## Background
A national agency for vocational training equips the machine shops of technical colleges. Lathes there are loaded by hand. The agency wants a six-axis collaborative robot arm, with a gripper and a hand-held emergency stop, that loads round blanks while students work nearby. It buys by open tender. College technicians must be able to repair the arm for years, and tools from other suppliers must fit.

## Goals
- Payload 5 kg at the tool flange, gripper included; oily steel blanks 35 to 40 mm in diameter, up to 3 kg.
- Reach of at least 800 mm from the shoulder axis to the last wrist axis.
- 180°/s at every axis; travel of at least ±270°, at the elbow ±140°, as far as the table leaves room.
- Repeatability ±0.1 mm.
- Without power the arm holds its pose, and one technician can free each axis by hand.
- Faults in the electronics can be repaired at the machine with hand tools.
- A middle-priced product.

## Constraints
- 500 arms a year.
- The arm without gripper weighs at most 25 kg.
- The foot stays within a 200 mm circle, connector not counted. Existing tables have four M8 threads on a 145 mm circle and two 8 mm dowels on the same circle, midway between threads.
- Tool face to ISO 9409-1-50-4-M6. Tools plug into a six-pole M8 socket with 24 V, 0.5 A.
- The cell's cabinet supplies 48 V DC, a CAN bus, a safety relay and air at 5 to 6 bar. Average draw is 200 W.
- Coolant mist and fine chips: IP54.
- Safety to ISO 10218-1 and ISO/TS 15066.
- Use of 1,000 hours a year for eight years.

## Design

## Sizing the arm from the shoulder

**1. Link lengths.** The upper arm is 425 mm, the forearm 392 mm and the wrist adds 110.7 mm, so the last wrist axis reaches 927.7 mm. At the required 800 mm the elbow is still bent by about 60°, well away from the straight pose, where an arm can't move outward.

**2. Load cases.** Stretched out level, with the load taken at the middle of the finger pads, 817 + 241 = 1,058 mm out, the payload puts 5 × 9.81 × 1.06 = 52 Nm on the shoulder. With the links' own weight I estimate 125 Nm, to be confirmed on the first arm. At the wrist a long blank matters more. At 3 kg and 35 mm across it is about 400 mm long and is held by one end, so its centre lies up to 390 mm from axis 4: 3 × 9.81 × 0.39 = 11.5 Nm, plus 3 Nm for the gripper and under 3 Nm for the wrist itself.

## Letting the links pass each other

**3. Links side by side.** A forked elbow carries the forearm on both sides, but keeps both links in one plane: folded to 140°, tubes 80 mm across clear each other only beyond 40 / tan 20° = 110 mm from the axis, so the fork would have to be that long. I carry each link on one side. Neighbouring large links lie 148.4 mm apart, axis to axis; at 118 mm across they pass with nearly 30 mm between them. The price is a twisting load on the tubes.

**4. Two joint sizes.** One size throughout would save tooling. But large gears, motors and brakes weigh 1.2 kg more per joint than small ones. Three of them at the wrist add 3.6 × 9.81 × 0.82 = 29 Nm at the shoulder, past its rating. So axes 1 to 3 share a 118 mm joint and axes 4 to 6 an 84 mm one.

## Torque without backlash

**5. Gear.** A planetary gear with one arc minute of backlash moves the tool 0.23 mm at 800 mm, more than the whole band of ±0.1 mm. I use strain wave gears with crossed roller bearings, size 25 and size 17. The circular spline is the output, so the motor turns 101 times per turn.

**6. Motor.** The large frameless motor has an air gap 50 mm across and 27 mm long. At a lasting shear of 16 kPa it gives π/2 × 0.05² × 0.027 × 16,000 = 1.70 Nm; I rate it at 1.65. At 180°/s it turns at 3,030 rpm and makes 38 V, inside the 48 V supply.

| Axis | Needs | Joint gives, rated / peak |
|---|---|---|
| 1 | acceleration only | 133 / 204 Nm |
| 2 | 125 Nm | 133 / 204 Nm |
| 3 | under 65 Nm | 133 / 204 Nm |
| 4, 5 | under 18 Nm | 24 / 34 Nm |
| 6 | off-centre load only | 24 / 34 Nm |

The large rating is 1.65 × 101 × 0.8. A wrist joint needs only 0.30 Nm from its motor for 24 Nm.

**7. Bearings and structure.** A tilting moment of 204 Nm on the 86 mm roller circle is about 2.4 kN a side, to be confirmed with the gear's supplier. The tubes are 80 mm across with 4.5 mm walls: 204 Nm bends them at 11 MPa, so stiffness and casting set the wall. Each large seam has a spigot, a dowel and 24 radial M4 screws. Twist alone asks 204 / 0.05 / 24 = 170 N of friction per screw; small seams have 24 M3.

**8. Holding and sensing.** A spring-applied disc brake on the motor shaft holds 1.6 × 101 = 162 Nm, at the wrist 35 Nm. Two pins stand on its armature and end above the drive board; pressed by two thumbs, or by one palm on a bow that comes with the arm, they free the joint. One read head serves two magnet rings. The motor's ring gives the fine angle, and the output's ring only tells which of the 101 turns the motor is in.

## Wires inside, air outside

**9. Harness.** Loose cables would snag on the machine, so two power leads and a signal cable run through hollow shafts from board to board. Rubber grips at both ends of each cable tube make the leads twist between them and not at their plugs. The two 6 mm air hoses need 12 mm side by side; the wrist's tube has a 10 mm bore. They run outside under four straps.

**10. Coolant mist.** Rubber bands cover the radial screws, and their greased lips close the running gaps. Foam gaskets seal the caps, and an O-ring seals the foot. Lip seals keep grease in the gears.

## Holding an oily blank, stopping the arm

**11. Gripper.** The tool socket gives 12 W. An electric gripper pushing 300 N at 80 mm/s needs 24 W, so I use air. A 28 mm piston gives 308 N at 5 bar. It drives one jaw, and a lever mirrors the motion to the other. A check valve in the closing port traps the air if the supply fails; pressure on the opening side unlocks it, and a button vents it by hand. Rubber-lined 120° vees centre blanks of 31 to 44 mm and hold about 95 N with oil on them; a 3 kg blank weighs 29 N.

**12. Handset.** It carries a two-channel stop button and six keys. The drives brake for 0.3 s, then the safety relay cuts both supplies and the brakes close.

## Making 500 a year

- Base, housings, elbow piece and tubes: A356, gravity die cast, then machined. A large housing milled from solid would start as a block of over 5 kg. Housings, elbow piece and tubes are wider inside than at their openings, so they need sand cores.
- Motor cases, front plates, encoder hubs and tool flange: turned 6061, drilled afterwards.
- Motor shafts: turned and ground 42CrMo4, with a hardened seal track. Brake hubs: C45.
- Output flanges: turned C45, and 7075 at the wrist to save weight.
- Cable tubes: 304, ground and hard chromed.
- Brake plates: milled 6061 with heat lands on large joints, laser-cut 5052 sheet at the wrist.
- Caps: moulded PC. Handset shells: moulded ABS. Bands and pads: moulded NBR. Gaskets: die-cut foam.
- Gripper: milled and turned 6061; jaws and lever in 42CrMo4.
- Drive, tool and handset boards: FR4, etched and fitted with their parts.
- Release bows: bent 304 strip.
- Bought: motors, gears, bearings, brakes, read heads, seals, plugs, switches, the check valve, the cabinet's air valve, props and screws.

## Assembly and service

1. Bond the stator, build the shaft with its bearings, close the motor with the front plate and add the brake.
2. Slide the motor into its housing, then add gear, output flange and cable tube from the output end.
3. Fit encoders and drive board through the slanted opening, and run the joint in on the bench.
4. Bolt down the base and build upward: thread the harness, tighten each seam crosswise, pull its band over the screws.
5. Fit the tool flange, caps, gripper and hoses, then calibrate.

For a board fault, take off the cap, unplug the leads, and remove the cable grip, the release pins and three screws; the board comes out through the same opening.

## Check against the brief

- **Payload 5 kg:** not yet shown. The shoulder's estimated 125 Nm leaves 6% of its 133 Nm, and the motor has only 3% over its rating. So the links' weight has to be worked out part by part, and the first joint needs a heat run; if either falls short, the links must get lighter or the motor longer.
- **Blanks:** met for size, 31 to 44 mm, and for mass: 3.5 kg remains beside a 1.5 kg gripper. Missed for a long blank held level, since the pads grip it by one end. Level, it tips with 3 × 9.81 × 0.16 = 4.7 Nm, and 154 N a jaw on 50 mm pads resists 7.7 Nm only at their very ends, so fingers and pads must be longer; how much has to be worked out with the arm's acceleration and the load on the jaws' slides. The 95 N of grip assumes a friction of 0.3 on oil, to be tested. The grip depends on air: no spring holds the blank if pressure is lost. So the check valve traps the closing air, and the cabinet's valve has two coils and no spring, and stays put without current; how long the grip then lasts is to be tested.
- **Reach:** met, 927.7 mm.
- **Speed:** to be tested at full load. The motors make 38 V at 180°/s, which leaves 10 V of the supply for their windings.
- **Travel:** met by the joints, ±360° and ±165° at the elbow; on a table the upper arm has to stop a little past level. With hoses fitted it is to be tested, since they wind up outside; how long their loops must be for ±270° has to be worked out first. Both encoder rings repeat after one full turn of the joint, so the controller must remember which turn an axis is in, and a technician must check it after freeing an axis without power. There are no hard stops; software limits travel and keeps links apart.
- **Repeatability:** to be tested.
- **Holding without power:** met, 162 Nm against 125 Nm.
- **Freeing by hand:** met only with the arm propped up first. The cap must come off, and about 58 N per thumb would keep both hands busy, so one technician couldn't also hold the arm. The arm therefore comes with an adjustable prop, and with a release bow for each joint size. The bow stands on both pins and arches 25 mm above them, clear of plugs and leads. One palm presses it with 2 × 58 = 116 N, at the wrist 36 N, while the other hand guides the arm; when the palm lets go, the brake closes.
- **Repair at the machine:** met for the drive boards; those of axes 1 to 3 need fresh gap filler on their heat lands. The read head comes out next, once the encoder hub is off. The tool board needs the flange unscrewed, and the handset's board its shell.
- **Mass:** met by estimate, 22 kg; to be weighed.
- **Foot and table:** met, within 175 mm, on the given bolts and dowels.
- **Tool face and socket:** met, but a tool that reaches more than 2.5 mm back over the 63 mm pilot needs a collar under 73 mm across. Whether the colleges' tools have one is still to be asked of the agency; if not, the flange's skirt must end further back.
- **Average 200 W:** to be tested. Six lifted brakes take 24 W of it.
- **IP54:** to be tested.
- **Safety standards:** to be tested. Contact force is judged from motor current, through the gear's friction. Stretched out, the pads are 1.06, 0.63 and 0.24 m from axes 2, 3 and 4; with all three turning the same way they move at π × (1.06 + 0.63 + 0.24) = 6.1 m/s, so near students the controller must hold the arm to a lower speed, set by measured contact forces; loading then takes longer. Limits of speed and travel must also survive a single fault; with one read head and one controller per joint that isn't shown, and the safety circuit has to be worked out before release. Missed at the jaws: they close with 154 N each at 5 bar and 185 N at 6, over the 140 N that ISO/TS 15066 gives for a hand, and motor current doesn't sense it. Jaws that open for a 40 mm blank also let a hand in, so the fingers need a guard.
- **Eight years' use:** to be tested. Held stretched out, the shoulder gear carries 125 Nm against 87 Nm for full life, so that pose is a limit and not a duty. The mean torque and speed of a loading cycle must still be set against the gears' rated life.
- **Seams:** at the loosest fit a small seam's screw holds an estimated 95 N. One of 16 would carry 85 N at the peak of 34 Nm, and too much when a knock makes a wrist's closed brake slip, at 44 Nm with the gear's friction: 85 × 44 / 34 = 110 N. So each small seam has 24 screws, which then carry 110 × 16 / 24 = 73 N. The thinnest margin in the structure is in the large seams, where a screw holds an estimated 290 N at the loosest fit and carries 230 N at peak torque.
- **Price:** not costed, so a middle price isn't shown; parts, tooling and work at 500 a year have to be priced before release.

The longer fingers and pads and the fingers' guard are not yet in the model that follows, and I won't release it until they are. The prop and the release bows, which come loose with the arm, are not drawn in it either.

design.py (build123d, millimetres) builds the pieces and their assembly, and ends with product, the parts list, where each made piece names the folder of its shop programs. Its other words: bodies: what moves as one, the first standing still; joins: how the copies of a body hold; joints: a tree, each at 0 in the pose drawn; holds_by: the pair that keeps a setting, or hand, or load; stops: copies that meet at the end of a range; loops: pins that close a linkage; couples: gears, screws, belts and cables; cables: drawn only; order: each copy with the way it comes from, and how far; show: about six seconds of the product at work; stands: false if it is held, hung or bolted down; mounted: what a wall, door or bench holds; along: threaded on before the wire is fixed; beside: lies by the product; part_of: the larger machine; yearly: how many are made in a year; spec: the ratings, loads, sizes and flows of such a product; drives: what moves each axis; tools: tool points with their payload; unit: two parts of one bought reducer or screw. Part 1 of 4:

FILE: design.py
"""Six-axis collaborative arm, 5 kg payload, with a pneumatic gripper and a stop handset."""

import math
from functools import cache
from types import SimpleNamespace

from build123d import *


# ---------------------------------------------------------------- axes
SHOULDER_HEIGHT = 169.2
UPPER_ARM = 425
FOREARM = 392
TOOL_FACE = 96.7  # from the fifth axis to the face of the tool flange
POSE = (-8.3, 9, 109.5, -28.5, 90, 9)  # each axis from the upright, straight arm
TRAVEL = (360, 360, 165, 360, 360, 360)  # each way
RATIO = 101  # flexspline fixed, 200 teeth; circular spline turning, 202 teeth

# ---------------------------------------------------------------- common to all joints
GAP = 0.4  # running gap at each seam
BAND_SEAT = 1.5  # depth of the rebate for a band
EDGE, SKIRT_EDGE = 0.5, 0.3  # lead-in chamfers
PLAY = 0.03  # least play of a spigot, off the shaft: H7/f7
SEAM_PLAY = 0.01  # the spigots of the seams are H7/h6, so that the radial screws have little to close before they clamp
TIGHT = 0.01  # shaft in a ball bearing
PRESS = 0.02  # a dowel in its reamed hole
GLUE = 0.05  # play of a glued seat
BAND_WALL, STRETCH = 2.2, 1.5  # a band is moulded this much smaller than its seat, and lies captive between the shoulder and the next link
LIP_ROOT, LIP_TIP, LIP_PRESS = (1.1, -2.2), 0.85, 0.4  # its lip: thickness and place of the root, the tip, and how far the next link's face bends it
GASKET, GASKET_SQUEEZED, GASKET_WIDTH = 1.5, 1, 4  # closed-cell foam
CAP_TILT = 18
CAP_DRAFT = 1.5
CAP_RING, CAP_RECESS = 3.5, 0.5  # the rim round the sunk top of a smoked cap
BOARD = 1.6
# The wave spring behind the rear bearing is pressed by 1.5; the tolerances of bearings, shaft and case make that 1.1 to 1.65.
SPRING_ROOM, SPRING_FREE = 2, 3.5
# The gear thrusts the shaft toward the cap as it drives, and away from it as it brakes, so the front bearing is located both ways.
RING_GROOVE, RING_PLAY = 1, 0.05  # the width of a retaining ring's groove, and the ring's play against the bearing
SEAL_STOP = 1  # the height of the rib that the shaft seal is pressed against
REAR_BOSS_WALL = 2  # of the boss round the rear bearing
TRACK_PLAY = 0.1  # the seal's track is this much under the seat of the bearing that passes over it, within h11
PILLAR_ANGLES = (60, 180, 300)
LUG_ANGLE = 35  # where board and brake plate pass the lugs of the cap screws
HEAD_ANGLES, HEAD_FOOT, HEAD_GAP, HEAD_SCREW_L = (15, 195), 6.5, 1.3, 6  # feet of the encoder read head, and from its board to each ring
DECK_DOWEL, DECK_DOWEL_ANGLES = 3, (80, 250)  # two dowels centre the brake plate on the motor case, and two the read head on the plate
SET_ANGLE = 122  # where a key reaches the set screw of the encoder hub
LAND_R, LAND_ANGLES, LAND_SPAN, FILLER = (21, 33.5), (162, 228, 324), 46, 2.5  # the heat lands under the three half bridges of a large board
BRAKE_ANGLE, ENCODER_ANGLE, LEAD_ANGLE, LEAD_HOLE = 135, 215, 270, 7  # where the leads of brake, encoder and motor run
SIGNAL_PLUGS, SIGNAL_INSET = {2: (5.8, 4.2, 4.3), 4: (8.3, 4.2, 4.3), 5: (9.5, 4.2, 4.3), 6: (10.8, 4.2, 4.3)}, 5  # JST GH by poles
UPRIGHT_PLUGS = {2: (5.8, 4.2, 7.3), 3: (7, 4.2, 7.3), 5: (9.5, 4.2, 7.3)}  # JST GH, top entry
SIGNAL_D = 1.8  # five loose FEP cores in a braided sleeve: two for the control supply, its return, and the CAN pair
GRIP_SHANK, GRIP_HEAD, GRIP_PRESS, GRIP_SQUEEZE = 2, 1.2, 0.2, 0.3  # a cable grip, its press in the hole, and its squeeze on each lead
BRAKE_SCREWS, CAM_SCREWS = 3, 4  # brake and wave generator
BRAKE_GAP, CUP_NOTCH = 0.15, 8  # the armature's stroke; notches for its tabs and the brake's leads
RELEASE_ANGLES, RELEASE_TAB, RELEASE_BOSS, RELEASE_SLOT = (105, 285), 6, 2, 6  # the hand release's two tabs, and the ways for their pins
SHOULDER_SCREWS = {4: (3, 7, 7, 3, 2), 6: (5, 9.5, 10, 4.5, 3)}  # ISO 7379 by shoulder: thread and its length, head and its height, key
RELEASE_PIN = 4
GEAR_RIM, FLEX_PILOT_H = (0.8, 1.3), 1.4  # the rims that centre the gear's parts on each other, and the pilot that centres it on the motor
HUB_PRESS, TUBE_PLAY, TUBE_FLAT = 0.03, 0.02, 0.3  # the brake hub's and the cable tube's press; the tube in its bearing, and its flat
CLEAR = {2: 2.4, 2.5: 2.9, 3: 3.4, 4: 4.5, 5: 5.5, 6: 6.6, 8: 9}
PITCH = {2: 0.4, 2.5: 0.45, 3: 0.5, 4: 0.7, 5: 0.8, 6: 1, 8: 1.25}
HEAD = {2: 3.8, 2.5: 4.5, 3: 5.5, 4: 7, 5: 8.5, 6: 10, 8: 13}  # ISO 4762
# The seams grip by friction. Their threads lie a little short of the countersinks, so that the heads draw each spigot home.
# Large: M4 10.9, crosswise to 3.4 Nm. Less what closes the ring, a screw holds 380 N at the mean fit and 290 N at the loosest; at peak torque the worst carries 230 N.
# Small: M3 10.9, crosswise to 1.3 Nm. A screw holds 160 N at the mean fit and 95 N at the loosest; the worst carries 57 N, and 73 N when a knock makes the brake slip.
RADIAL_HEAD, RADIAL_DRAW = 2.24, 0.1  # ISO 10642 screws under the bands: the head in diameters
SINK_LANDS = (0.5, 1)  # from a countersink to the socket's face, and to the shoulder, where the band seals and the tool passes
SPIGOT_SHORT = 0.2  # a tube seats on its shoulder alone
SET_SCREW_L = 4
HUB_WALL, HUB_NECK = 0.8, 15  # an encoder hub's wall beside its set screw, and the neck of a wrist's hub
FINE = 0.75  # pitch of the tool socket and the button


# A joint's frame: the origin where its axis crosses the axis of its port, z toward the cap, x toward the port.
class LARGE:
    """Axes 1 to 3."""
    name = "Large"
    d, wall, port, seam, slant = 118, 5, 71.7, -76.3, 15
    cap_d, cap_top, cap_wall = 84, (-13, 52), 2.5
    cap_screw, cap_screw_l, cap_holes = 3, 10, ((-60, 0), (50, 28), (50, -28))
    sleeve = (3.2, 4.5, 4.5)  # takes the cap screw's force off the plastic
    # socket and spigot
    spigot_d, dowel, dowel_r, recess_d, port_wall, port_hole = 100, 4, 46.5, 86, 7, 72
    radial, radial_n, radial_l, radial_sink = 4, 24, 14, 9
    # size 25 high-torque strain wave gear with its crossed roller bearing
    shoulder, ring_top, plate, flex = -52, -38, 3, 3
    gear_d, gear_pcd, gear_n, screw, gear_l, gear_grip = 110, 102, 12, 4, 25, 17.5
    race_d, race_bore, spline_top, spline_d, spline_t, cup_d = 86, 66, -75, 85, 9, 62
    out_pcd, out_n, out_l, web, hub = 77, 16, 20, 5, 5
    flex_pilot, o_ring, spline_ring, out_seal = 88, (90, 1.5), (68, 1), (86, 92, 3)
    cam_screw, cam_l, cam_pcd = 3, 8, 29
    # frameless motor and its shaft
    case_d, case_pilot, stator_d, stator_bore, stator_z, stack, turns = 82, 2, 76, 51, -51.5, 27, 3.5
    rear_boss_h, front_room = 3.4, (51, 3)  # grooves for the end turns: depth in the case; bore and depth in the front plate
    rotor_bore, tube, tube_bearing, tube_seal = 30, (17, 15), (17, 23, 4), (17, 23, 3)
    front, front_z, boss_d, shaft_seal, seal_rib = (35, 47, 7), -62, 54, (35, 42, 4), 1.5
    bore_ring, shaft_ring = (48.6, 3, 0.8), (33.8, 2.2, 0.65)  # spiral retaining rings: groove, radial wall and thickness
    rear, rear_z, spring_t, waves = (25, 37, 7), -22.9, 0.36, 4
    # spring-applied disc brake and its hub
    brake_d, coil_h, armature_t, disc, brake_bore, brake_pcd, brake_l = 68, 9.3, 2, (54, 2.5), 37, 61, 16
    square, hub_z, neck_top, brake_t, release_l = (30, 8), -11.5, 4.5, 3, 30
    # encoders and drive board
    magnet, head_dowel_r, head_r, collar_d, grub = (28, 38, 2), 24, 29.5, 31, 3
    pillar, pillar_r, pillar_l, board_d = 3, 37.5, 17, 84
    board_flat, lug_flat, notch, wire, lead = 37, 40, (10, 32), 2.4, 2
    port_plugs, tube_plugs, tube_angle, wrist_plug = (17, 26), (21.5, 13.5), 90, 29  # radii of the power plug and the signal plug
    motor_plug, bus_plug, motor_plug_size = 21, (10.2, 5.2, 17.5), (11.9, 5.3, 17.5)
    bus_pins, motor_pins = (2, 5, 2.7), (3, 3.5, 1.9)  # XT30 and MR30: count, pitch and hole
    tube_hand = -1  # the power headers beside the window face the other way than the one at the port
    rated, peak = 133, 204  # 1.65 Nm x 101 x 0.8, under the gear's average limit of 140; the gear's repeated peak


class SMALL:
    """Axes 4 to 6."""
    name = "Small"
    d, wall, port, seam, slant = 84, 4, 54, -56.3, 7
    cap_d, cap_top, cap_wall = 61, (-10, 43), 2
    cap_screw, cap_screw_l, cap_holes = 2.5, 8, ((-46, 0), (37, 19), (37, -19))
    sleeve = (2.7, 3.5, 3.5)
    # socket and spigot
    spigot_d, dowel, dowel_r, recess_d, port_wall, port_hole = 72, 3, 32.5, 59, 6, 50
    radial, radial_n, radial_l, radial_sink = 3, 24, 10, 6.8
    # size 17 strain wave gear with its crossed roller bearing
    shoulder, ring_top, plate, flex = -40, -29.5, 2.5, 2.5
    gear_d, gear_pcd, gear_n, screw, gear_l, gear_grip = 80, 74, 8, 3, 16, 11
    race_d, race_bore, spline_top, spline_d, spline_t, cup_d = 58, 45, -55, 58, 6.5, 42.4
    out_pcd, out_n, out_l, web, hub = 52, 8, 16, 4.5, 3
    flex_pilot, o_ring, spline_ring, out_seal = 62, (65, 1), (45, 1), (58, 64, 2.5)
    cam_screw, cam_l, cam_pcd = 2.5, 6, 20.5
    # frameless motor and its shaft
    case_d, case_pilot, stator_d, stator_bore, stator_z, stack, turns = 60, 1.7, 54, 31, -36.5, 20, 3.5
    rear_boss_h, front_room = 1.4, None  # the end turns need a groove in the case only
    rotor_bore, tube, tube_bearing, tube_seal = 20, (12, 10), (12, 18, 4), (12, 16, 3)
    front, front_z, boss_d, shaft_seal, seal_rib = (25, 37, 7), -49.3, 41, (25, 32, 4), 0.7
    bore_ring, shaft_ring = (38.2, 2.2, 0.65), None  # the inner ring's press on the steel shaft holds a wrist's small thrust
    rear, rear_z, spring_t, waves = (17, 26, 5), -13.4, 0.3, 3
    # spring-applied disc brake and its hub
    brake_d, coil_h, armature_t, disc, brake_bore, brake_pcd, brake_l = 49, 6.8, 1.5, (37.5, 2), 28.5, 43, 12
    square, hub_z, neck_top, brake_t, release_l = (23, 6), -4.5, 8.3, 3, 25
    # encoders and drive board
    magnet, head_dowel_r, head_r, collar_d, grub = (21, 29, 1.5), 18.5, 23.5, 23, 2
    pillar, pillar_r, pillar_l, board_d = 2.5, 27.25, 12, 62
    board_flat, lug_flat, notch, wire, lead = 27, 28.5, (8, 23.5), 1.5, 1.3
    port_plugs, tube_plugs, tube_angle = (10.5, 17.4), (10.5, 17.4), 60  # radii of the power plug and the signal plug
    motor_plug, bus_plug, motor_plug_size = 16, (6, 4.6, 15), (9.9, 5.7, 9.8)
    bus_pins, motor_pins = (2, 2.5, 1.2), (3, 2.5, 0.95)  # Nano-Fit and JST XH: count, pitch and hole
    tube_hand = 1  # both power headers face the same way
    rated, peak = 24, 34


class ELBOW(LARGE):
    """The forearm's empty elbow piece and its cap."""
    name = "Elbow"
    slant, cap_top, cap_holes = 4, (-15, 54), ((-68, 0), (72, 0))
    strip, strip_h, bevel = 27, 1.5, (8, 3.5)


for s in (LARGE, SMALL):
    s.offset = s.port + GAP - s.seam  # from one axis crossing to the next
    s.nose_d = s.d - 2 * BAND_SEAT
    s.band_bore = s.nose_d - STRETCH
    s.radial_z = -s.radial_sink / 2 - SINK_LANDS[0]
    s.band = s.radial_sink + sum(SINK_LANDS)  # as wide as the countersinks need
    s.window = s.tube[1]
    s.track_d = s.front[0] - TRACK_PLAY
    s.seal_z = s.front_z - s.seal_rib
    s.under_z = s.rear_z + s.rear_boss_h
    s.stator_seat = s.stator_d + GLUE
    s.case_z = s.shoulder - s.plate
    s.plate_z = s.case_z - s.plate
    s.flex_z = s.plate_z - s.flex
    s.spline_z = s.spline_top - s.spline_t
    s.out_z = s.spline_z - s.web
    s.socket = s.seam - GAP - s.out_z
    s.recess = s.screw + 0.8
    s.floor_z = s.rear_z + s.rear[2] + SPRING_ROOM
    s.shaft_z = s.spline_top - 1.5
    s.shaft_bore, s.stub_d = s.tube[0] + 1, s.tube[0] + 4
    s.hub_top = s.neck_top + s.magnet[2]
    s.tube_bearing_z = s.hub_top - s.tube_bearing[2]
    s.shaft_top = s.tube_bearing_z - 0.5
    s.cup_bore, s.cup_z = s.brake_d + 0.1, s.floor_z + 1.2
    s.armature_z = s.cup_z + s.coil_h
    s.disc_z = s.armature_z + s.armature_t + BRAKE_GAP
    s.counter_z = s.disc_z + s.disc[1] + 0.05
    s.cup_top = s.counter_z + s.armature_t + 0.2
    s.notch_z = s.cup_z + 0.5
    s.brake_top = s.cup_top + s.brake_t
    s.head_z = s.hub_top + HEAD_GAP
    s.collar_z = s.head_z + BOARD + HEAD_GAP + s.magnet[2]
    s.tube_z, s.tube_top = s.out_z - s.hub + GRIP_SHANK, s.collar_z + 4.2
    s.board_z = s.brake_top + s.pillar_l
    s.lead_z = s.stator_z + s.stack + s.turns / 2
    s.wire_pitch = (s.wire + SIGNAL_D) / 2 + 0.1
LAND_TOP = LARGE.board_z - FILLER

# ---------------------------------------------------------------- base, tubes and tool flange
BASE_D, BASE_RIM, BASE_CONE_TOP, BASE_WALL = 173, 15, 65, 8
BASE_H = SHOULDER_HEIGHT + LARGE.seam - GAP
BASE_PCD, BASE_BOLT, BASE_BOLT_L, BASE_WASHER, BASE_POCKET, BASE_DOWEL = 145, 8, 25, (8.4, 16, 1.6), 22, 8
BOSS_X, BOSS_W, BOSS_H, INLET_Z, INLET_D, INLET_PITCH = 84, 48, 50, 25, 22, 25
FOOT_RING, FOOT_GROOVE = (160, 2), (160.2, 165.6, 1.55)  # the O-ring that seals the foot on the table
FLAT_SEAL, FLAT_SQUEEZED = 1, 0.8  # under the inlet, the tool socket and the button
TUBE_D, TUBE_WALL, COLLAR, FLARE = 80, 4.5, 11, 34
FLANGE_TAPER, FLANGE_STEP_D, FLANGE_FLOOR, FLANGE_ROOM = (-82, -88), 76, -82, 59
FLANGE_LINE, FLANGE_SKIRT, FLANGE_SKIRT_BORE = -91, 2.5, 73  # the groove round the step; how far the skirt ends behind the face, and the room in it for a tool's collar
TOOL_PCD, TOOL_SCREW, TOOL_PILOT, TOOL_PILOT_H, TOOL_RECESS, TOOL_DOWEL = 50, 6, 63, 6, 31.5, 6  # ISO 9409-1-50-4-M6
TOOL_PORT_Z, TOOL_PORTS = -75, (45, 225)  # hand-guiding button, and the M8 socket
PORT_SPOT, PORT_SEAL = (12, 1.3), (8, 11)  # their spot faces and sealing washers
PORT_R = SMALL.d / 2 - PORT_SPOT[1] + FLAT_SQUEEZED
TOOL_BOARD_D, TOOL_BOARD_R, TOOL_BOARD_LIFT, TOOL_BOARD_ANGLES = 52, 22, 2, (90, 270)
TOOL_BUS_ANGLE, TOOL_BUS_R, TOOL_BUS_PLUG, TOOL_PLUG_R, TOOL_PLUG_SPREAD = 140, 19, SIGNAL_PLUGS[5], 15, 21

# ---------------------------------------------------------------- gripper, from the flange's face; the jaws run along x
ADAPTER_D, ADAPTER_T, TONGUE = 72, 12, (70, 16, 12)
GRIP_L, GRIP_W, GRIP_BOTTOM = 108, 41, -78
BORE_D, BORE_Z, HEAD_D, HEAD_L, HEAD_SCREW_X = 28, -44, 31, 8, 49.5
CROSS_X, CROSS_Z, GROOVE_Z, GROOVE = 29, -19, -33, 2
STROKE = 8  # of each jaw
SIDE_HOLE, END_HOLE = (14, -46), (-6, -22.5)  # small blind holes in the body
PISTON_L, PISTON_PIN, PISTON_PIN_L, PISTON_PIN_X = 66, 6, 25, 18.5  # the piston's pin is an ISO 7379 shoulder screw
AIR_X, AIR_Z, AIR_WAY = 38.5, -24, 3
RELIEF, RELIEF_RAMP, RELIEF_PAST = 0.4, 1.2, 0.3  # the bore is wider where its wall is pierced, so that the O-rings pass no edge
JAW_W, JAW_STEM, JAW_TOP, JAW_LIP, JAW_BOTTOM, JAW_L, SLIDE = 27, 18, -67, -74.5, -86, 30, 0.05
LEVER_ARM, LEVER_HUB, LEVER_KNOB, LEVER_WAIST, LEVER_T, PIVOT = 8.5, 9, 5, 2.1, 7, (6, 16)
LEVER_ANGLE = math.degrees(math.asin(STROKE / 2 / LEVER_ARM))
FINGER_W, FINGER_X, FINGER_T, FINGER_TOP, FINGER_TIP, BLOCK_W, BLOCK_BOTTOM = 40, 21, 16, -90, -142, 23, -106
FINGER_SCREWS = [(GRIP_L / 2 - 7, y) for y in (-4.5, 4.5)]
FINGER_DOWEL, FINGER_DOWEL_X = 4, 36
VEE_ANGLE, VEE_MOUTH, VEE_FLOOR = 120, 23, 8  # centres blanks of 31 to 44
VEE_DEPTH = (VEE_MOUTH - VEE_FLOOR) / 2 / math.tan(math.radians(VEE_ANGLE / 2))
PAD_L, PAD_T, PAD_PEG, PAD_PEG_Y, PAD_PEG_INSET = 50, 1.5, 3, 15.5, 4

# ---------------------------------------------------------------- handset and air line
HANDSET, HANDSET_AT, HANDSET_TURN = (140, 54, 28), (-191, -64), -46
HANDSET_SPLIT, HANDSET_WALL, HANDSET_EDGE, HANDSET_END_EDGE = 13, 2.2, 9, 1.5
HANDSET_POSTS = [(x, y) for x in (-15, 56) for y in (-13, 13)]
STOP_X, STOP_HOLE, KEYPAD, KEYPAD_X, HANDSET_SEAM_X = -42, 22.3, (126, 35, 0.5), 20, 46
USB_X, USB, HANDSET_PLUG = 0, (15, 8), 16
PLUG_FLATS = 14.6  # across the flats that keep the connector from turning
KEY_BOARD, KEY_BOARD_AT, KEY_BOARD_SCREWS = (44, 36), (13, 0, 20.1), ((-18, -12.5), (-18, 12.5), (18, 12.5))  # hangs under the keypad, parts downward
FILM_SOCKET, FILM_SOCKET_AT, KEY_PLUG_AT = (12.5, 5.5, 2.5), (17, 0), (17, -12.5)
HOSE_D, STRAP_W, STRAP_T, STRAP_LAP, TIE_D = 6, 20, 2.5, (35, 85), 1.8
PILOT_D, TEE_REACH, VALVE_IN = 4, 15, 20.5  # the check valve's pilot tube, the reach of the tee's branch for it, and the height of the valve's supply

UP = (Align.CENTER, Align.CENTER, Align.MIN)
DOWN = (Align.CENTER, Align.CENTER, Align.MAX)


# ================================================================ shared features
def polar(r, angle, z=0):
    return Vector(r * math.cos(math.radians(angle)), r * math.sin(math.radians(angle)), z)


def circle_of(pcd, count, z=0, start=None):
    """Points of a screw circle; with an even count and no start given, none lies on the x axis, where a dowel may be."""
    return [polar(pcd / 2, (180 / count if start is None else start) + 360 * k / count, z) for k in range(count)]


def chamfered(points):
    """An outline whose corners with a third number are chamfered by it."""
    out = []
    for k, (r, z, *c) in enumerate(points):
        for near in (points[k - 1], points[(k + 1) % len(points)]) if c else ():
            part = c[0] / math.dist((r, z), near[:2])
            out.append((r + (near[0] - r) * part, z + (near[1] - z) * part))
        if not c:
            out.append((r, z))
    return out


def section_of(points, rounds=()):
    """A half section of (radius, height) corners; rounds: (corner, radius) pairs."""
    with BuildSketch(Plane.XZ, mode=Mode.PRIVATE) as half:
        with BuildLine():
            Polyline(*chamfered(points), close=True)
        make_face()
        for corner, radius in rounds:
            fillet(half.vertices().sort_by_distance((*corner, 0))[0], radius)
    return half.sketch


def turned(points, rounds=()):
    with BuildPart(mode=Mode.PRIVATE) as part:
        revolve(section_of(points, rounds), Axis.Z)
    return part.part


def ring(bore, outside, low, high, edge=0.3):
    corners = ((bore / 2, low), (outside / 2, low), (outside / 2, high), (bore / 2, high))
    return [(*c, edge) if edge else c for c in corners]


def hole(at, along, d, depth, **more):
    """A hole at a place; more: tap (its depth), pitch, sink (counterbore diameter and depth), cone (countersink diameter), ream."""
    return SimpleNamespace(at=Vector(at), along=Vector(along).normalized(), d=d, depth=depth, **{"tap": 0, "pitch": None, "sink": None, "cone": None, "ream": False, **more})


def tapped(at, along, d, length, through=False, pitch=None):
    """A thread of that length; a blind one is drilled three pitches deeper."""
    pitch = pitch or PITCH[d]
    return hole(at, along, d, length + (0 if through else 3 * pitch), tap=length, pitch=pitch)


def drills(holes):
    """What the holes take away: threads at their major diameter, blind ends with the drill's point."""
    tools = []
    for h in holes:
        r = (h.d - h.pitch if h.tap else h.d) / 2
        side = [(h.sink[0] / 2, -0.5), (h.sink[0] / 2, h.sink[1]), (h.d / 2, h.sink[1])] if h.sink else [(h.d / 2, -0.5)]
        side = [(h.cone / 2, -0.5), (h.cone / 2, 0), (h.d / 2, (h.cone - h.d) / 2)] if h.cone else side
        side += [(h.d / 2, h.tap), (r, h.tap)] if 0 < h.tap < h.depth else []
        r = h.d / 2 if h.tap == h.depth else r
        tools.append(Plane(h.at, z_dir=h.along) * drill_shape((*side, (r, h.depth), (0, h.depth + r * math.tan(math.radians(20))), (0, -0.5))))
    return tools


@cache
def drill_shape(points):
    return turned(list(points))


def threads(holes):
    return [{"male": False, "d": h.d, "pitch": h.pitch, "from": h.at, "to": h.at + h.along * h.tap} for h in holes if h.tap]


def moved(holes, place):
    """The holes as they lie when their frame stands at place."""
    return [SimpleNamespace(**{**vars(h), "at": (place * Pos(h.at)).position, "along": (place * Pos(h.along)).position - place.position}) for h in holes]


# ================================================================ sockets and spigots
# A socket's frame: the origin in its face, z out of it, x toward its dowel.
def port_plane(s):
    return Plane((s.port, 0, 0), x_dir=(0, 0, 1), z_dir=(1, 0, 0))


ELBOW_SOCKET = Plane((0, 0, -LARGE.port), x_dir=(1, 0, 0), z_dir=(0, 0, -1))


def socket_cuts(s):
    """The bore for a spigot, the recess for its screw heads, and the rebate for the band."""
    r, deep = s.spigot_d / 2, s.socket + s.recess
    bore = [(0, 1), (r + EDGE, 1), (r + EDGE, 0), (r, -EDGE), (r, -s.socket), (s.recess_d / 2, -s.socket), (s.recess_d / 2, -deep), (0, -deep)]
    rebate = ring(s.nose_d, s.d + 2, -s.band, 1, 0)
    return [turned(bore), turned(rebate)]


def radial_spots(s):
    return [(polar(s.nose_d / 2, a, s.radial_z), polar(-1, a)) for a in (180 / s.radial_n * (2 * k + 1) for k in range(s.radial_n))]


def socket_holes(s):
    radial = [hole(at, way, CLEAR[s.radial], (s.nose_d - s.spigot_d) / 2 + 0.5, cone=s.radial_sink) for at, way in radial_spots(s)]
    return radial + [hole((s.dowel_r, 0, -s.socket), (0, 0, -1), s.dowel + 0.02, s.port_wall + 1, ream=True)]


def spigot_holes(s):
    """In the frame of the socket that takes the spigot."""
    wall = (s.spigot_d - s.spline_d) / 2 + 0.3
    radial = [tapped(at + way * (s.nose_d - s.spigot_d) / 2 + Vector(0, 0, RADIAL_DRAW), way, s.radial, wall, through=True) for at, way in radial_spots(s)]
    return radial + [hole((s.dowel_r, 0, -s.socket), (0, 0, 1), s.dowel - PRESS, s.dowel + 2, ream=True)]


def band_profile(s):
    bore, r, tip, (thick, root) = s.band_bore / 2, s.band_bore / 2 + BAND_WALL, s.nose_d / 2 - 0.2, LIP_ROOT
    return [(bore, -s.band), (r, -s.band), (r, root), (tip + LIP_TIP, GAP + LIP_PRESS), (tip, GAP + LIP_PRESS), (r - thick, root), (bore, root)]


def band(s):
    """Seals the screws, and its greased lip runs on the machined face of the next link and shuts the gap.
    Drawn as moulded, so it lies partly in its seat; stretched on, it stands under a millimetre proud"""
    with BuildPart() as part:
        revolve(section_of(band_profile(s)), Axis.Z)
    return part.part


# ================================================================ housings
@cache
def bent_tube(r, down, out, inner=3):
    """Two cylinders, down along -z and out along x, whose mitre is blended: tight in the crook, wide at the flanks."""
    flank, sections = 0.35, []
    for angle in range(0, 91, 15):
        way = Vector(1 - math.cos(math.radians(angle)), 0, math.sin(math.radians(angle)) - 1)
        axis = Vector(r, 0, -r) - way * flank * r
        sections.append((Plane(way * (inner + flank * r), x_dir=axis, z_dir=axis.cross(Vector(0, 1, 0))), axis.length))
    with BuildPart(mode=Mode.PRIVATE) as barrel:
        with Locations((0, 0, -down)):
            Cylinder(r, down + r, align=UP)
        split(bisect_by=sections[0][0], keep=Keep.BOTTOM)
    with BuildPart(mode=Mode.PRIVATE) as port:
        with Locations(Plane((out, 0, 0), x_dir=(0, 0, -1), z_dir=(1, 0, 0))):
            Cylinder(r, out + r, align=DOWN)
        split(bisect_by=sections[-1][0], keep=Keep.TOP)
    with BuildPart(mode=Mode.PRIVATE) as part:
        for plane, long in sections:
            with BuildSketch(plane):
                Ellipse(long, r)
        loft()
        add([barrel.part, port.part])
    return part.part


def slant_plane(s, lift=0):
    """The face that carries the cap."""
    return Plane((-s.slant / 2, 0, s.slant / 2), x_dir=(1, 0, 1), z_dir=(-1, 0, 1)).offset(lift)


def rim_points(s, inset=0, ends=None, count=24):
    """The outline of the slanted face: an ellipse, a little pointed because the face lies beyond the axes' crossing."""
    long, wide, power = (s.d - s.slant) / math.sqrt(2), s.d / 2 - 0.2 - s.slant / 9, 2 - 0.8 * s.slant / s.d
    front, back = ends or (inset, inset)
    bent = lambda v: math.copysign(abs(v) ** (2 / power), v)
    turns = [2 * math.pi * k / count for k in range(count)]
    return [Vector((front - back) / 2 + (long - (front + back) / 2) * bent(math.cos(t)), (wide - inset) * bent(math.sin(t))) for t in turns]


def loop(points):
    """A smooth closed outline, in two halves that meet on y = 0."""
    n, halves = len(points) // 2, []
    for half in (points[: n + 1], points[n:] + points[:1]):
        ways = [Vector(0, half[1].Y, 0), Vector(0, -half[-2].Y, 0)]
        halves.append(Edge.make_spline(half, ways, parameters=list(range(n + 1)), scale=False))
    return Face(Wire(halves))


def lug_spots(s, reach=6):
    """Each cap screw's lug as a slot from the screw out into the wall."""
    spots = []
    for x, y in s.cap_holes:
        out = Vector(x / 2, y).normalized()
        spots.append((Vector(x, y), Vector(x, y) + out * reach))
    return spots


def lugs(s, width, reach):
    with BuildSketch(mode=Mode.PRIVATE) as outline:
        for screw, wall in lug_spots(s, reach):
            SlotCenterPoint((screw + wall) / 2, wall, width)
    return outline.sketch


@cache
def housing_room(s):
    """The cored hollow, between the gear's ring and the wall of the port, less the lugs of the cap screws."""
    inner_x = s.port - s.socket - s.port_wall
    floor = -inner_x if s is ELBOW else s.ring_top
    with BuildPart(mode=Mode.PRIVATE) as part:
        add(bent_tube(s.d / 2 - s.wall, s.d, s.d, 3 + s.wall * 0.65))
        split(bisect_by=Plane.XY.offset(floor), keep=Keep.TOP)
        split(bisect_by=Plane.YZ.offset(inner_x), keep=Keep.BOTTOM)
        extrude(slant_plane(s, 3) * lugs(s, 3 * s.cap_screw + 1, 16), s.cap_screw_l + 4, dir=(1, 0, -1), mode=Mode.SUBTRACT)
        with Locations(port_plane(s)):
            Cylinder(s.port_hole / 2, s.socket + s.port_wall + 2, align=DOWN)
        if s is ELBOW:
            with Locations(ELBOW_SOCKET):
                Cylinder(s.port_hole / 2, s.socket + s.port_wall + 2, align=DOWN)
        else:  # the motor's leads pass the seat of its case through this notch
            with BuildSketch(Plane.XY.offset(s.shoulder - 3)):
                SlotCenterPoint(polar(s.case_d / 2 - 2, LEAD_ANGLE), polar(s.case_d / 2 + 1, LEAD_ANGLE), LEAD_HOLE + 1)
            extrude(amount=s.ring_top - s.shoulder + 4)
    return part.part


def cap_screw_holes(s):
    face = slant_plane(s)
    return [tapped(face.from_local_coords(spot), -face.z_dir, s.cap_screw, 2 * s.cap_screw + 0.5) for spot in s.cap_holes]


def gear_holes(s):
    return [tapped(at, (0, 0, 1), s.screw, s.gear_l - s.gear_grip + 2 * PITCH[s.screw]) for at in circle_of(s.gear_pcd, s.gear_n, s.shoulder)]


def housing_holes(s):
    barrel = moved(socket_holes(s), ELBOW_SOCKET.location) if s is ELBOW else gear_holes(s)
    return barrel + moved(socket_holes(s), port_plane(s).location) + cap_screw_holes(s)


def gear_bore(s):
    """The skirt round the gear, the shoulder, and the seat of the motor case."""
    skirt, seat = s.gear_d / 2 + 0.15, s.case_d / 2
    return [(0, s.seam - 1), (skirt + SKIRT_EDGE, s.seam - 1), (skirt + SKIRT_EDGE, s.seam), (skirt, s.seam + SKIRT_EDGE), (skirt, s.shoulder), (seat, s.shoulder, EDGE), (seat, s.ring_top + 3), (0, s.ring_top + 3)]


def housing(s):
    with BuildPart() as part:
        add(bent_tube(s.d / 2, s.port if s is ELBOW else -s.seam, s.port))
        split(bisect_by=slant_plane(s), keep=Keep.BOTTOM)
        add(housing_room(s), mode=Mode.SUBTRACT)
        add([port_plane(s) * cut for cut in socket_cuts(s)], mode=Mode.SUBTRACT)
        add([ELBOW_SOCKET * cut for cut in socket_cuts(s)] if s is ELBOW else turned(gear_bore(s)), mode=Mode.SUBTRACT)
        add(drills(housing_holes(s)), mode=Mode.SUBTRACT)
    return part.part


# ================================================================ caps, built on their rim and drawn from the mould square to it
def cap_top_plane(s, lift=0):
    tilt, face = math.radians(CAP_TILT), slant_plane(s, GASKET_SQUEEZED)
    top = Plane((s.cap_top[0], 0, s.cap_top[1]), x_dir=(math.cos(tilt), 0, math.sin(tilt)), z_dir=(-math.sin(tilt), 0, math.cos(tilt)))
    return Plane(face.location.inverse() * top.offset(lift).location)


def ruled(low, high):
    return [Face.make_surface_from_curves(a, b) for a, b in zip(low.edges().sort_by(Axis.Y), high.edges().sort_by(Axis.Y))]


@cache
def cap_form(s, wall=0):
    """The cap's outside, or the face that lies a wall inside it."""
    rim, top = rim_points(s, 1.1 * wall, (1.3 * wall, 1.1 * wall)), cap_top_plane(s, -wall)
    disc = [top.from_local_coords(polar(s.cap_d / 2 - 0.7 * wall, 360 * k / len(rim))) for k in range(len(rim))]
    foot = loop(rim)
    if s is ELBOW:
        brow = loop([top.from_local_coords(polar(s.cap_d / 2 + s.bevel[0] - wall, 360 * k / len(rim), 0.15 * wall - s.bevel[1])) for k in range(len(rim))])
        return Solid(Shell([foot, *ruled(foot, brow), *ruled(brow, loop(disc)), loop(disc)]))
    edge = 3 - 0.6 * wall
    eaves = [d + (r - d) * (edge / -top.to_local_coords(r).Z) for r, d in zip(rim, disc)]
    flats = [d + (top.origin - d).normalized() * edge for d in disc]
    crown = [loop([e * (1 - t) ** 2 + d * 2 * t * (1 - t) + f * t**2 for e, d, f in zip(eaves, disc, flats)]) for t in (0, 0.4, 0.8)]
    return Solid(Shell([foot, *ruled(foot, crown[0]), *Shell.make_loft([c.outer_wire() for c in crown]).faces(), crown[-1]]))


def cap_floor(s):
    return s.sleeve[2] - GASKET_SQUEEZED


def sleeve_hole(s):
    return s.sleeve[1] + 0.2


def cap_wells(s):
    """The wells in which the screws sit."""
    r, floor, high = HEAD[s.cap_screw] / 2 + 0.3, cap_floor(s), s.d
    well = turned([(0, -1), (sleeve_hole(s) / 2, -1), (sleeve_hole(s) / 2, floor), (r, floor), (r + high * math.tan(math.radians(0.6)), high), (0, high)])
    return [Pos(spot) * well for spot in s.cap_holes]


@cache
def cap_room(s):
    with BuildPart(mode=Mode.PRIVATE) as part:
        add(cap_form(s, s.cap_wall))
        boss = HEAD[s.cap_screw] + 3.8
        for width, reach in ((boss, 0.5), (s.cap_wall, 16)) if s is ELBOW else ((boss, 16),):
            extrude(Pos(0, 0, -1) * lugs(s, width, reach), s.d / 2, dir=(0, 0, 1), taper=-CAP_DRAFT, mode=Mode.SUBTRACT)
    return part.part


@cache
def cap_outside(s):
    with BuildPart(mode=Mode.PRIVATE) as part:
        if s is ELBOW:
            add(cap_form(s, -s.strip_h))
            Box(2 * s.d, s.strip, 2 * s.d, mode=Mode.INTERSECT)
        add(cap_form(s))
        if s is not ELBOW:
            with Locations(cap_top_plane(s, -CAP_RECESS)):
                Cone(s.cap_d / 2 - CAP_RING - CAP_RECESS, s.cap_d / 2 - CAP_RING, CAP_RECESS, align=UP, mode=Mode.SUBTRACT)
        add(cap_wells(s), mode=Mode.SUBTRACT)
    return part.part


def cap(s):
    with BuildPart() as part:
        add(cap_outside(s))
        add(cap_room(s), mode=Mode.SUBTRACT)
    return part.part


def gasket_outline(s):
    with BuildSketch(mode=Mode.PRIVATE) as outline:
        add(loop(rim_points(s, 0.2)))
        add(loop(rim_points(s, 0.2 + GASKET_WIDTH)) - lugs(s, 10, 16), mode=Mode.SUBTRACT)
        with Locations(*s.cap_holes):
            Circle(sleeve_hole(s) / 2, mode=Mode.SUBTRACT)
    return outline.sketch


def gasket(s):
    with BuildPart() as part:
        extrude(gasket_outline(s), GASKET, dir=(0, 0, 1))
    return part.part


# ================================================================ tubes, from the face of one port to that of the next
def tube_length(far):
    return (UPPER_ARM if far is LARGE else FOREARM) - LARGE.port - far.port


def far_socket(far):
    return Location(Plane((0, 0, tube_length(far)), x_dir=(1, 0, 0), z_dir=(0, 0, -1)))


def tube_end(s):
    """Outside and inside of one end, from the spigot inward, and the corners that are rounded. The shoulder steps back for the band's lip."""
    r, bore, spigot, end = TUBE_D / 2, TUBE_D / 2 - TUBE_WALL, (s.spigot_d - SEAM_PLAY) / 2, SPIGOT_SHORT - s.socket
    outside = [(spigot, end, EDGE), (spigot, 0), (s.nose_d / 2 - 1, 0), (s.nose_d / 2 - 0.5, GAP), (s.d / 2, GAP)]
    if s is LARGE:
        inside = [(s.spline_d / 2, end), (s.spline_d / 2, 1), (50, COLLAR - 1), (bore, FLARE - 3)]
        return outside + [(s.d / 2, COLLAR), (r, FLARE)], inside, [((s.d / 2, COLLAR), 7), ((r, FLARE), 24), (inside[1], 3), (inside[2], 5), (inside[3], 24)]
    inside = [(s.spline_d / 2, end), (s.spline_d / 2, 2), (bore, 14)]
    return outside + [(s.d / 2, GAP + 1), (r, 3)], inside, [(inside[1], 8), (inside[2], 8)]


def tube_holes(far):
    return spigot_holes(LARGE) + moved(spigot_holes(far), far_socket(far))


def tube_section(far, near_end=None, far_end=None):
    (outside, inside, rounds), (outside2, inside2, rounds2) = near_end or tube_end(LARGE), far_end or tube_end(far)
    flip = lambda p: (p[0], tube_length(far) - p[1], *p[2:])
    corners = outside + [flip(p) for p in outside2[::-1] + inside2] + inside[::-1]
    return section_of(corners, rounds + [(flip(p), radius) for p, radius in rounds2])


def tube(far):
    with BuildPart() as part:
        revolve(tube_section(far), Axis.Z)
        add(drills(tube_holes(far)), mode=Mode.SUBTRACT)
    return part.part


# ================================================================ base
BASE_SOCKET = Plane((0, 0, BASE_H), x_dir=(0, 1, 0), z_dir=(0, 0, 1))
BASE_BOLTS = circle_of(BASE_PCD, 4, BASE_RIM)
BASE_DOWELS = [polar(BASE_PCD / 2, a) for a in (90, 270)]
BASE_CEILING = BASE_H - LARGE.socket - LARGE.port_wall


def inlet_holes():
    corners = [(BOSS_X, y * INLET_PITCH / 2, INLET_Z + z * INLET_PITCH / 2) for y in (-1, 1) for z in (-1, 1)]
    return [hole((BOSS_X, 0, INLET_Z), (-1, 0, 0), INLET_D, 30)] + [tapped(at, (-1, 0, 0), 3, 7) for at in corners]


def base_holes():
    bolts = [hole((at.X, at.Y, 0), (0, 0, 1), CLEAR[BASE_BOLT], BASE_RIM + 1) for at in BASE_BOLTS]
    dowels = [hole(at, (0, 0, 1), BASE_DOWEL, 10, ream=True) for at in BASE_DOWELS]
    return bolts + dowels + inlet_holes() + moved(socket_holes(LARGE), BASE_SOCKET.location)


def scallop(at, width):
    """A round-ended slot from a point out through the base's rim."""
    with BuildSketch(Plane(at, x_dir=(at.X, at.Y, 0), z_dir=(0, 0, 1)), mode=Mode.PRIVATE) as outline:
        SlotCenterPoint((10, 0), (0, 0), width)
    return outline.sketch


@cache
def base_form(stock=0):
    """The base as cast, with stock on the foot, the top and the connector's face."""
    r, neck, lean = BASE_D / 2, LARGE.d / 2, math.tan(math.radians(2))
    foot, cone, top = (r - BASE_RIM * lean, BASE_RIM), (neck + 0.7, BASE_CONE_TOP), BASE_H - LARGE.band
    outside = [(0, -stock), (r + stock * lean, -stock), foot, cone, (neck, top), (neck - (LARGE.band + stock) * lean, BASE_H + stock), (0, BASE_H + stock)]
    knee, eave, lip = (neck - BASE_WALL, BASE_CONE_TOP - 3), (neck - BASE_WALL - 0.5, BASE_CEILING), LARGE.port_hole / 2
    inside = [(0, -stock - 1), (r - 9 + (stock + 1) * lean, -stock - 1), (r - 9.4, BASE_RIM - 3), knee, eave, (lip, BASE_CEILING), (lip - 1, BASE_H + stock + 1), (0, BASE_H + stock + 1)]
    with BuildPart(mode=Mode.PRIVATE) as room:
        revolve(section_of(inside, [(inside[2], 8), (knee, 15), (eave, 4)]), Axis.Z)
        for at, width in [(b, BASE_POCKET + 9) for b in BASE_BOLTS] + [(b, 18) for b in BASE_DOWELS]:
            extrude(scallop(Vector(at.X, at.Y, -stock - 2), width), BASE_H - 10, taper=-2, mode=Mode.SUBTRACT)
    with BuildPart(mode=Mode.PRIVATE) as part:
        revolve(section_of(outside, [(foot, 2), (cone, 15)]), Axis.Z)
        with BuildSketch(Plane.YZ.offset(neck - 5)) as boss:
            Polygon(*[(y * (BOSS_W / 2 - z * lean), z) for y, z in ((-1, -stock), (1, -stock), (1, BOSS_H), (-1, BOSS_H))], align=None)
            fillet(boss.vertices().group_by(Axis.Y)[-1], 9)
        extrude(amount=BOSS_X - neck + 15)
        split(bisect_by=Plane((BOSS_X + stock, 0, BOSS_H), z_dir=(1, 0, lean if stock else 0)), keep=Keep.BOTTOM)
        for at in BASE_BOLTS:
            extrude(scallop(at, BASE_POCKET), BASE_CONE_TOP, taper=-2, mode=Mode.SUBTRACT)
        add(room.part, mode=Mode.SUBTRACT)
    return part.part


def make_base():
    with BuildPart() as part:
        add(base_form())
        add([BASE_SOCKET * cut for cut in socket_cuts(LARGE)], mode=Mode.SUBTRACT)
        revolve(section_of(ring(*FOOT_GROOVE[:2], 0, FOOT_GROOVE[2], 0)), Axis.Z, mode=Mode.SUBTRACT)
        add(drills(base_holes()), mode=Mode.SUBTRACT)
    return part.part


# ================================================================ tool flange, in the frame of the sixth joint
FLANGE_SOCKET = Plane.XY.offset(SMALL.seam - GAP)

def tool_flange_profile():
    s, top, face = SMALL, SMALL.seam - GAP, -TOOL_FACE
    outside = [(TOOL_PILOT / 2 - PLAY / 2, face, EDGE), (TOOL_PILOT / 2 - PLAY / 2, face + FLANGE_SKIRT), (FLANGE_STEP_D / 2, face + FLANGE_SKIRT, EDGE), (FLANGE_STEP_D / 2, FLANGE_TAPER[1]),
               (s.d / 2, FLANGE_TAPER[0]), (s.d / 2, top - s.band), (s.nose_d / 2, top - s.band), (s.nose_d / 2, top)]
    inside = [(s.spigot_d / 2, top, EDGE), (s.spigot_d / 2, top - s.socket), (FLANGE_ROOM / 2, top - s.socket), (FLANGE_ROOM / 2, FLANGE_FLOOR), (0, FLANGE_FLOOR)]
    return outside + inside + [(0, face + 6), (TOOL_RECESS / 2, face + 6), (TOOL_RECESS / 2, face, EDGE)]


TOOL_SCREWS = circle_of(TOOL_PCD, 4, -TOOL_FACE)


def tool_flange_holes():
    face = [tapped(at, (0, 0, 1), TOOL_SCREW, 9.5) for at in TOOL_SCREWS] + [hole((TOOL_PCD / 2, 0, -TOOL_FACE), (0, 0, 1), TOOL_DOWEL, 8, ream=True)]
    board = [tapped(polar(TOOL_BOARD_R, a, FLANGE_FLOOR), (0, 0, -1), 2.5, 5.5) for a in TOOL_BOARD_ANGLES]
    wall = (SMALL.d - FLANGE_ROOM) / 2 + 0.5
    ports = [hole(polar(SMALL.d / 2, a, TOOL_PORT_Z), polar(-1, a), 8, wall, tap=wall, pitch=FINE, sink=PORT_SPOT) for a in TOOL_PORTS]
    return face + board + ports + moved(socket_holes(SMALL), FLANGE_SOCKET.location)


def flange_groove():
    r = FLANGE_STEP_D / 2
    return [(r, FLANGE_LINE - 0.5), (r - 0.4, FLANGE_LINE - 0.5), (r - 0.4, FLANGE_LINE + 0.5), (r, FLANGE_LINE + 0.5)]


def make_tool_flange():
    with BuildPart() as part:
        revolve(section_of(tool_flange_profile()), Axis.Z)
        revolve(section_of(flange_groove()), Axis.Z, mode=Mode.SUBTRACT)
        revolve(section_of(ring(TOOL_PILOT - PLAY, FLANGE_SKIRT_BORE, -TOOL_FACE, TOOL_PILOT_H - TOOL_FACE, 0)), Axis.Z, mode=Mode.SUBTRACT)
        add(drills(tool_flange_holes()), mode=Mode.SUBTRACT)
    return part.part


# ================================================================ inside a joint, all in the joint's frame
def drilled(profile, holes=(), groove=()):
    with BuildPart() as part:
        revolve(section_of(profile), Axis.Z)
        if groove:
            revolve(section_of(groove), Axis.Z, mode=Mode.SUBTRACT)
        if holes:
            add(drills(holes), mode=Mode.SUBTRACT)
    return part.part


def flange_holes(s, face, way=-1):
    return [hole(at, (0, 0, way), CLEAR[s.screw], s.plate + 0.5) for at in circle_of(s.gear_pcd, s.gear_n, face)]


def pillar_spots(s, z):
    return [polar(s.pillar_r, a, z) for a in PILLAR_ANGLES]


def motor_case_profile(s):
    """Flange, stator seat, the floor with the rear bearing's seat, and the cup round the brake."""
    r, seat, lip = (s.case_d - PLAY) / 2, (s.rear[1] + PLAY) / 2, s.rear[1] / 2 - 2.5
    outside = [(s.gear_d / 2, s.case_z, EDGE), (s.gear_d / 2, s.shoulder, EDGE), (r, s.shoulder), (r, s.cup_top, EDGE)]
    cup = [(s.cup_bore / 2, s.cup_top, EDGE), (s.cup_bore / 2, s.cup_z), (lip, s.cup_z), (lip, s.floor_z), (seat, s.floor_z), (seat, s.rear_z, EDGE)]
    stop, bore = s.stator_z + s.stack, s.stator_seat / 2
    return outside + cup + [(bore - 1.2, s.rear_z), (bore - 1.2, stop), (bore, stop), (bore, s.case_z, EDGE)]


def winding_room(s):
    """Bore and outside of the groove round the rear bearing's boss, which clears the end turns."""
    return s.rear[1] + 2 * REAR_BOSS_WALL, s.stator_seat - 2.4


def deck_dowel_spots(s, z):
    return [polar(s.pillar_r, a, z) for a in DECK_DOWEL_ANGLES]


def brake_spots(s, z):
    return circle_of(s.brake_pcd, BRAKE_SCREWS, z)


def motor_case_holes(s):
    leads = hole(polar(s.case_d / 2, LEAD_ANGLE, s.lead_z), polar(-1, LEAD_ANGLE), LEAD_HOLE, (s.case_d - s.stator_d) / 2 + 2)
    brake = [tapped(at, (0, 0, -1), s.pillar, s.cup_z - s.under_z, through=True) for at in brake_spots(s, s.cup_z)]
    dowels = [hole(at, (0, 0, -1), DECK_DOWEL - PRESS, DECK_DOWEL + 1, ream=True) for at in deck_dowel_spots(s, s.cup_top)]
    return flange_holes(s, s.case_z, 1) + [tapped(at, (0, 0, -1), s.pillar, 7) for at in pillar_spots(s, s.cup_top)] + brake + dowels + [leads]


def motor_case(s):
    with BuildPart() as part:
        revolve(section_of(motor_case_profile(s)), Axis.Z)
        revolve(section_of(ring(*winding_room(s), s.rear_z, s.under_z, 0)), Axis.Z, mode=Mode.SUBTRACT)
        with Locations(*[Pos(polar(s.pillar_r, a, s.notch_z)) * Rot(0, 0, a) for a in (BRAKE_ANGLE, *RELEASE_ANGLES)]):
            Box(2 * CUP_NOTCH, CUP_NOTCH, s.cup_top - s.notch_z, align=UP, mode=Mode.SUBTRACT)
        add(drills(motor_case_holes(s)), mode=Mode.SUBTRACT)
    return part.part


def front_plate_profile(s):
    """A pilot for the case on one side and one for the flexspline on the other; seats for front bearing and grease seal."""
    top, foot = s.case_z + s.case_pilot, s.seal_z - s.shaft_seal[2]
    case_pilot, flex_pilot = (s.stator_seat - PLAY) / 2, (s.flex_pilot - PLAY) / 2
    outside = [(s.boss_d / 2, foot, EDGE), (s.boss_d / 2, s.plate_z - FLEX_PILOT_H), (flex_pilot, s.plate_z - FLEX_PILOT_H, 0.3), (flex_pilot, s.plate_z), (s.gear_d / 2, s.plate_z, EDGE), (s.gear_d / 2, s.case_z, EDGE), (case_pilot, s.case_z), (case_pilot, top, 0.3)]
    seat, seal = s.front[1] / 2 - 0.005, s.shaft_seal[1] / 2
    return outside + [(seat, top, 0.3), (seat, s.front_z), (seal - SEAL_STOP, s.front_z), (seal - SEAL_STOP, s.seal_z), (seal, s.seal_z), (seal, foot, EDGE)]


def bore_groove(s):
    """For the retaining ring behind the front bearing's outer ring."""
    mouth, root, flank = (s.front[1] - TIGHT) / 2, s.bore_ring[0] / 2, s.front_z + s.front[2] + RING_PLAY + s.bore_ring[2]
    return [(mouth, flank), (root, flank), (root, flank - RING_GROOVE), (mouth, flank - RING_GROOVE)]


def front_plate(s):
    """On axes 1 to 3 the stator's end turns lie in a groove between the pilot and the bearing's seat."""
    with BuildPart() as part:
        revolve(section_of(front_plate_profile(s)), Axis.Z)
        revolve(section_of(bore_groove(s)), Axis.Z, mode=Mode.SUBTRACT)
        if s.front_room:
            (bore, deep), top = s.front_room, s.case_z + s.case_pilot
            revolve(section_of(ring(bore, winding_room(s)[1], top - deep, top, 0)), Axis.Z, mode=Mode.SUBTRACT)
        add(drills(flange_holes(s, s.case_z)), mode=Mode.SUBTRACT)
    return part.part


def shaft_profile(s):
    """The shaft seal runs on a hardened track ahead of the front bearing; the front bore takes the seal that keeps the grease from running along the cable tube."""
    front, rear, stub, bore = (s.front[0] + TIGHT) / 2, (s.rear[0] + TIGHT) / 2, (s.stub_d + HUB_PRESS) / 2, s.shaft_bore / 2
    collar, rotor, shoulder, top = s.front[0] / 2 + 1.5, (s.rotor_bore - GLUE) / 2, s.rear[0] / 2 + 1, s.front_z + s.front[2]
    seal, seal_top = s.tube_seal[1] / 2, s.shaft_z + s.tube_seal[2] + EDGE
    seat_end = (rotor, s.rear_z - 2, EDGE) if s is LARGE else (rotor, s.rear_z - 2)
    return [(seal, s.shaft_z, 0.3), (s.track_d / 2, s.shaft_z, EDGE), (s.track_d / 2, s.front_z), (front, s.front_z), (front, top), (collar, top, 0.3), (collar, s.stator_z, 0.3), (rotor, s.stator_z), seat_end, (shoulder, s.rear_z - 2),
            (shoulder, s.rear_z), (rear, s.rear_z), (rear, s.hub_z), (stub, s.hub_z), (stub, s.shaft_top, EDGE), (bore, s.shaft_top, 0.3), (bore, seal_top), (seal, seal_top)]


def shaft_holes(s):
    return [tapped(at, (0, 0, 1), s.cam_screw, 2 * s.cam_screw + 0.5) for at in circle_of(s.cam_pcd, CAM_SCREWS, s.shaft_z)]


def shaft_groove(s):
    """For the retaining ring ahead of the front bearing's inner ring."""
    mouth, root, flank = (s.front[0] + TIGHT) / 2, s.shaft_ring[0] / 2, s.front_z - RING_PLAY - s.shaft_ring[2]
    return [(mouth, flank), (root, flank), (root, flank + RING_GROOVE), (mouth, flank + RING_GROOVE)]


def motor_shaft(s):
    return drilled(shaft_profile(s), shaft_holes(s), shaft_groove(s) if s.shaft_ring else ())


def output_profile(s):
    """The spigot for the next link, the pocket for the circular spline, and the hub for the cable tube."""
    spigot, pocket, tube, top = (s.spigot_d - SEAM_PLAY) / 2, (s.spline_d + PLAY) / 2, s.tube[0] / 2, s.seam - GAP
    hub = s.out_z - s.hub
    return [(s.tube[1] / 2, hub), (tube + 3, hub, EDGE), (tube + 3, s.out_z), (spigot, s.out_z, EDGE), (spigot, top, 0.3), (pocket, top, EDGE), (pocket, s.spline_z), (tube, s.spline_z, EDGE), (tube, s.tube_z), (s.tube[1] / 2, s.tube_z)]


def output_holes(s):
    screws = [hole(at, (0, 0, 1), CLEAR[s.screw], s.web + 0.5) for at in circle_of(s.out_pcd, s.out_n, s.out_z)]
    return screws + moved(spigot_holes(s), Pos(0, 0, s.seam - GAP))


def output_flange(s):
    return drilled(output_profile(s), output_holes(s))


def cable_tube_profile(s):
    """Pressed into the output flange; the rest is ground for the bearing at its far end and for the seal, whose track is hard chromed."""
    bore, seat, r = s.tube[1] / 2, (s.tube[0] + HUB_PRESS) / 2, (s.tube[0] - TUBE_PLAY) / 2
    return [(bore, s.tube_z), (seat, s.tube_z, 0.3), (seat, s.spline_z), (r, s.spline_z), (r, s.tube_top, EDGE), (bore, s.tube_top)]


def tube_flat(s):
    """The lower edge of the flat on which the encoder hub's set screw bears."""
    return Vector(TUBE_FLAT - s.tube[0] / 2, 0, s.collar_z)


def cable_tube(s):
    with BuildPart() as part:
        revolve(section_of(cable_tube_profile(s)), Axis.Z)
        with Locations(tube_flat(s)):
            Box(1, s.tube[0], s.tube_top - s.collar_z, align=(Align.MAX, Align.CENTER, Align.MIN), mode=Mode.SUBTRACT)
    return part.part


# ---------------------------------------------------------------- disc brake
# It holds 160 Nm at axes 1 to 3 and 35 Nm at the wrist. With the gear's friction it slips at 200 and 44 Nm, within what the gears bear again and again.
def brake_hub_profile(s):
    """As turned, before its square is milled: the bore for the shaft, and the seats of magnet ring and tube bearing."""
    corner, seat, bearing = s.brake_bore / 2, (s.magnet[0] - GLUE) / 2, (s.tube_bearing[1] - TIGHT) / 2
    outside = [(corner, s.hub_z), (corner, s.neck_top - 1), (s.square[0] / 2 - 0.3, s.neck_top), (seat, s.neck_top), (seat, s.hub_top, 0.3)]
    return [(s.stub_d / 2, s.hub_z, 0.3), *outside, (bearing, s.hub_top, 0.3), (bearing, s.tube_bearing_z), (s.stub_d / 2, s.tube_bearing_z)]


def hub_square(s, play=0):
    with BuildSketch(mode=Mode.PRIVATE) as outline:
        RectangleRounded(s.square[0] - play, s.square[0] - play, s.square[1])
    return outline.sketch


def brake_hub(s):
    """Pressed onto the shaft; the brake's disc slides on its square."""
    with BuildPart() as part:
        revolve(section_of(brake_hub_profile(s)), Axis.Z)
        extrude(hub_square(s, SLIDE), s.d, both=True, mode=Mode.INTERSECT)
    return part.part


def brake_ring(s):
    """Armature and counter plate, with room for the heads of the brake's screws."""
    with BuildSketch(mode=Mode.PRIVATE) as outline:
        Circle(s.brake_d / 2 - 0.5)
        Circle(s.brake_bore / 2, mode=Mode.SUBTRACT)
        with Locations(*circle_of(s.brake_pcd + 2, BRAKE_SCREWS)):
            Circle(HEAD[s.pillar] / 2 + 1.4, mode=Mode.SUBTRACT)
    return outline.sketch


def brake_magnet(s):
    """Coil and springs in their pot, and the counter plate on three posts."""
    with BuildPart() as part:
        revolve(section_of(ring(s.brake_bore, s.brake_d, s.cup_z, s.armature_z, EDGE)), Axis.Z)
        add(drills([hole(at, (0, 0, -1), CLEAR[s.pillar], s.coil_h) for at in brake_spots(s, s.armature_z)]), mode=Mode.SUBTRACT)
        with Locations(*circle_of(s.brake_pcd, BRAKE_SCREWS, s.armature_z, start=0)):
            Cylinder(s.pillar / 2 + 0.5, s.counter_z - s.armature_z, align=UP)
        extrude(Pos(0, 0, s.counter_z) * brake_ring(s), s.armature_t)
    return part.part


def release_spots(s, z):
    return [polar(s.pillar_r, a, z) for a in RELEASE_ANGLES]


def armature_holes(s):
    return [tapped(at, (0, 0, -1), SHOULDER_SCREWS[RELEASE_PIN][0], s.armature_t + RELEASE_BOSS, through=True) for at in release_spots(s, s.armature_z + s.armature_t)]


def brake_armature(s):
    """Drawn lifted, as with the power on. A pin stands on each of its two opposite tabs and ends above the board: with the cap off,
    two thumbs press it down squarely and free the joint, with 58 N each, on the wrist 18 N."""
    with BuildPart() as part:
        with BuildSketch(Plane.XY.offset(s.armature_z)):
            add(brake_ring(s))
            with Locations(*[Rot(0, 0, a) * Pos(s.case_d / 2 - 0.2, 0) for a in RELEASE_ANGLES]):
                Rectangle(CUP_NOTCH + 2, RELEASE_TAB, align=(Align.MAX, Align.CENTER))
            with Locations(*circle_of(s.brake_pcd, BRAKE_SCREWS, start=0)):
                Circle(s.pillar / 2 + 0.55, mode=Mode.SUBTRACT)
        extrude(amount=s.armature_t)
        with Locations(*release_spots(s, s.armature_z)):
            Cylinder(RELEASE_TAB / 2 - 0.5, RELEASE_BOSS, align=DOWN)
        add(drills(armature_holes(s)), mode=Mode.SUBTRACT)
    return part.part


def brake_disc(s):
    with BuildPart() as part:
        with BuildSketch(Plane.XY.offset(s.disc_z)):
            Circle(s.disc[0] / 2)
            add(hub_square(s), mode=Mode.SUBTRACT)
        extrude(amount=s.disc[1])
    return part.part


def head_spots(r, z):
    return [polar(r, a, z) for a in HEAD_ANGLES]


def brake_plate_holes(s):
    """All made in one set-up, so that the read head stands within 0.1 of the shaft's axis."""
    up, z, deep = (0, 0, 1), s.cup_top, s.brake_t + 1.5
    feet = [tapped(at, up, 2, s.brake_t, through=True) for at in head_spots(s.head_r, z)]
    dowels = [hole(at, up, DECK_DOWEL + 0.02, deep, ream=True) for at in deck_dowel_spots(s, z)] + [hole(at, up, DECK_DOWEL - PRESS, deep, ream=True) for at in head_spots(s.head_dowel_r, z)]
    return [hole(at, up, CLEAR[s.pillar], s.brake_t + 0.5) for at in pillar_spots(s, z)] + dowels + feet
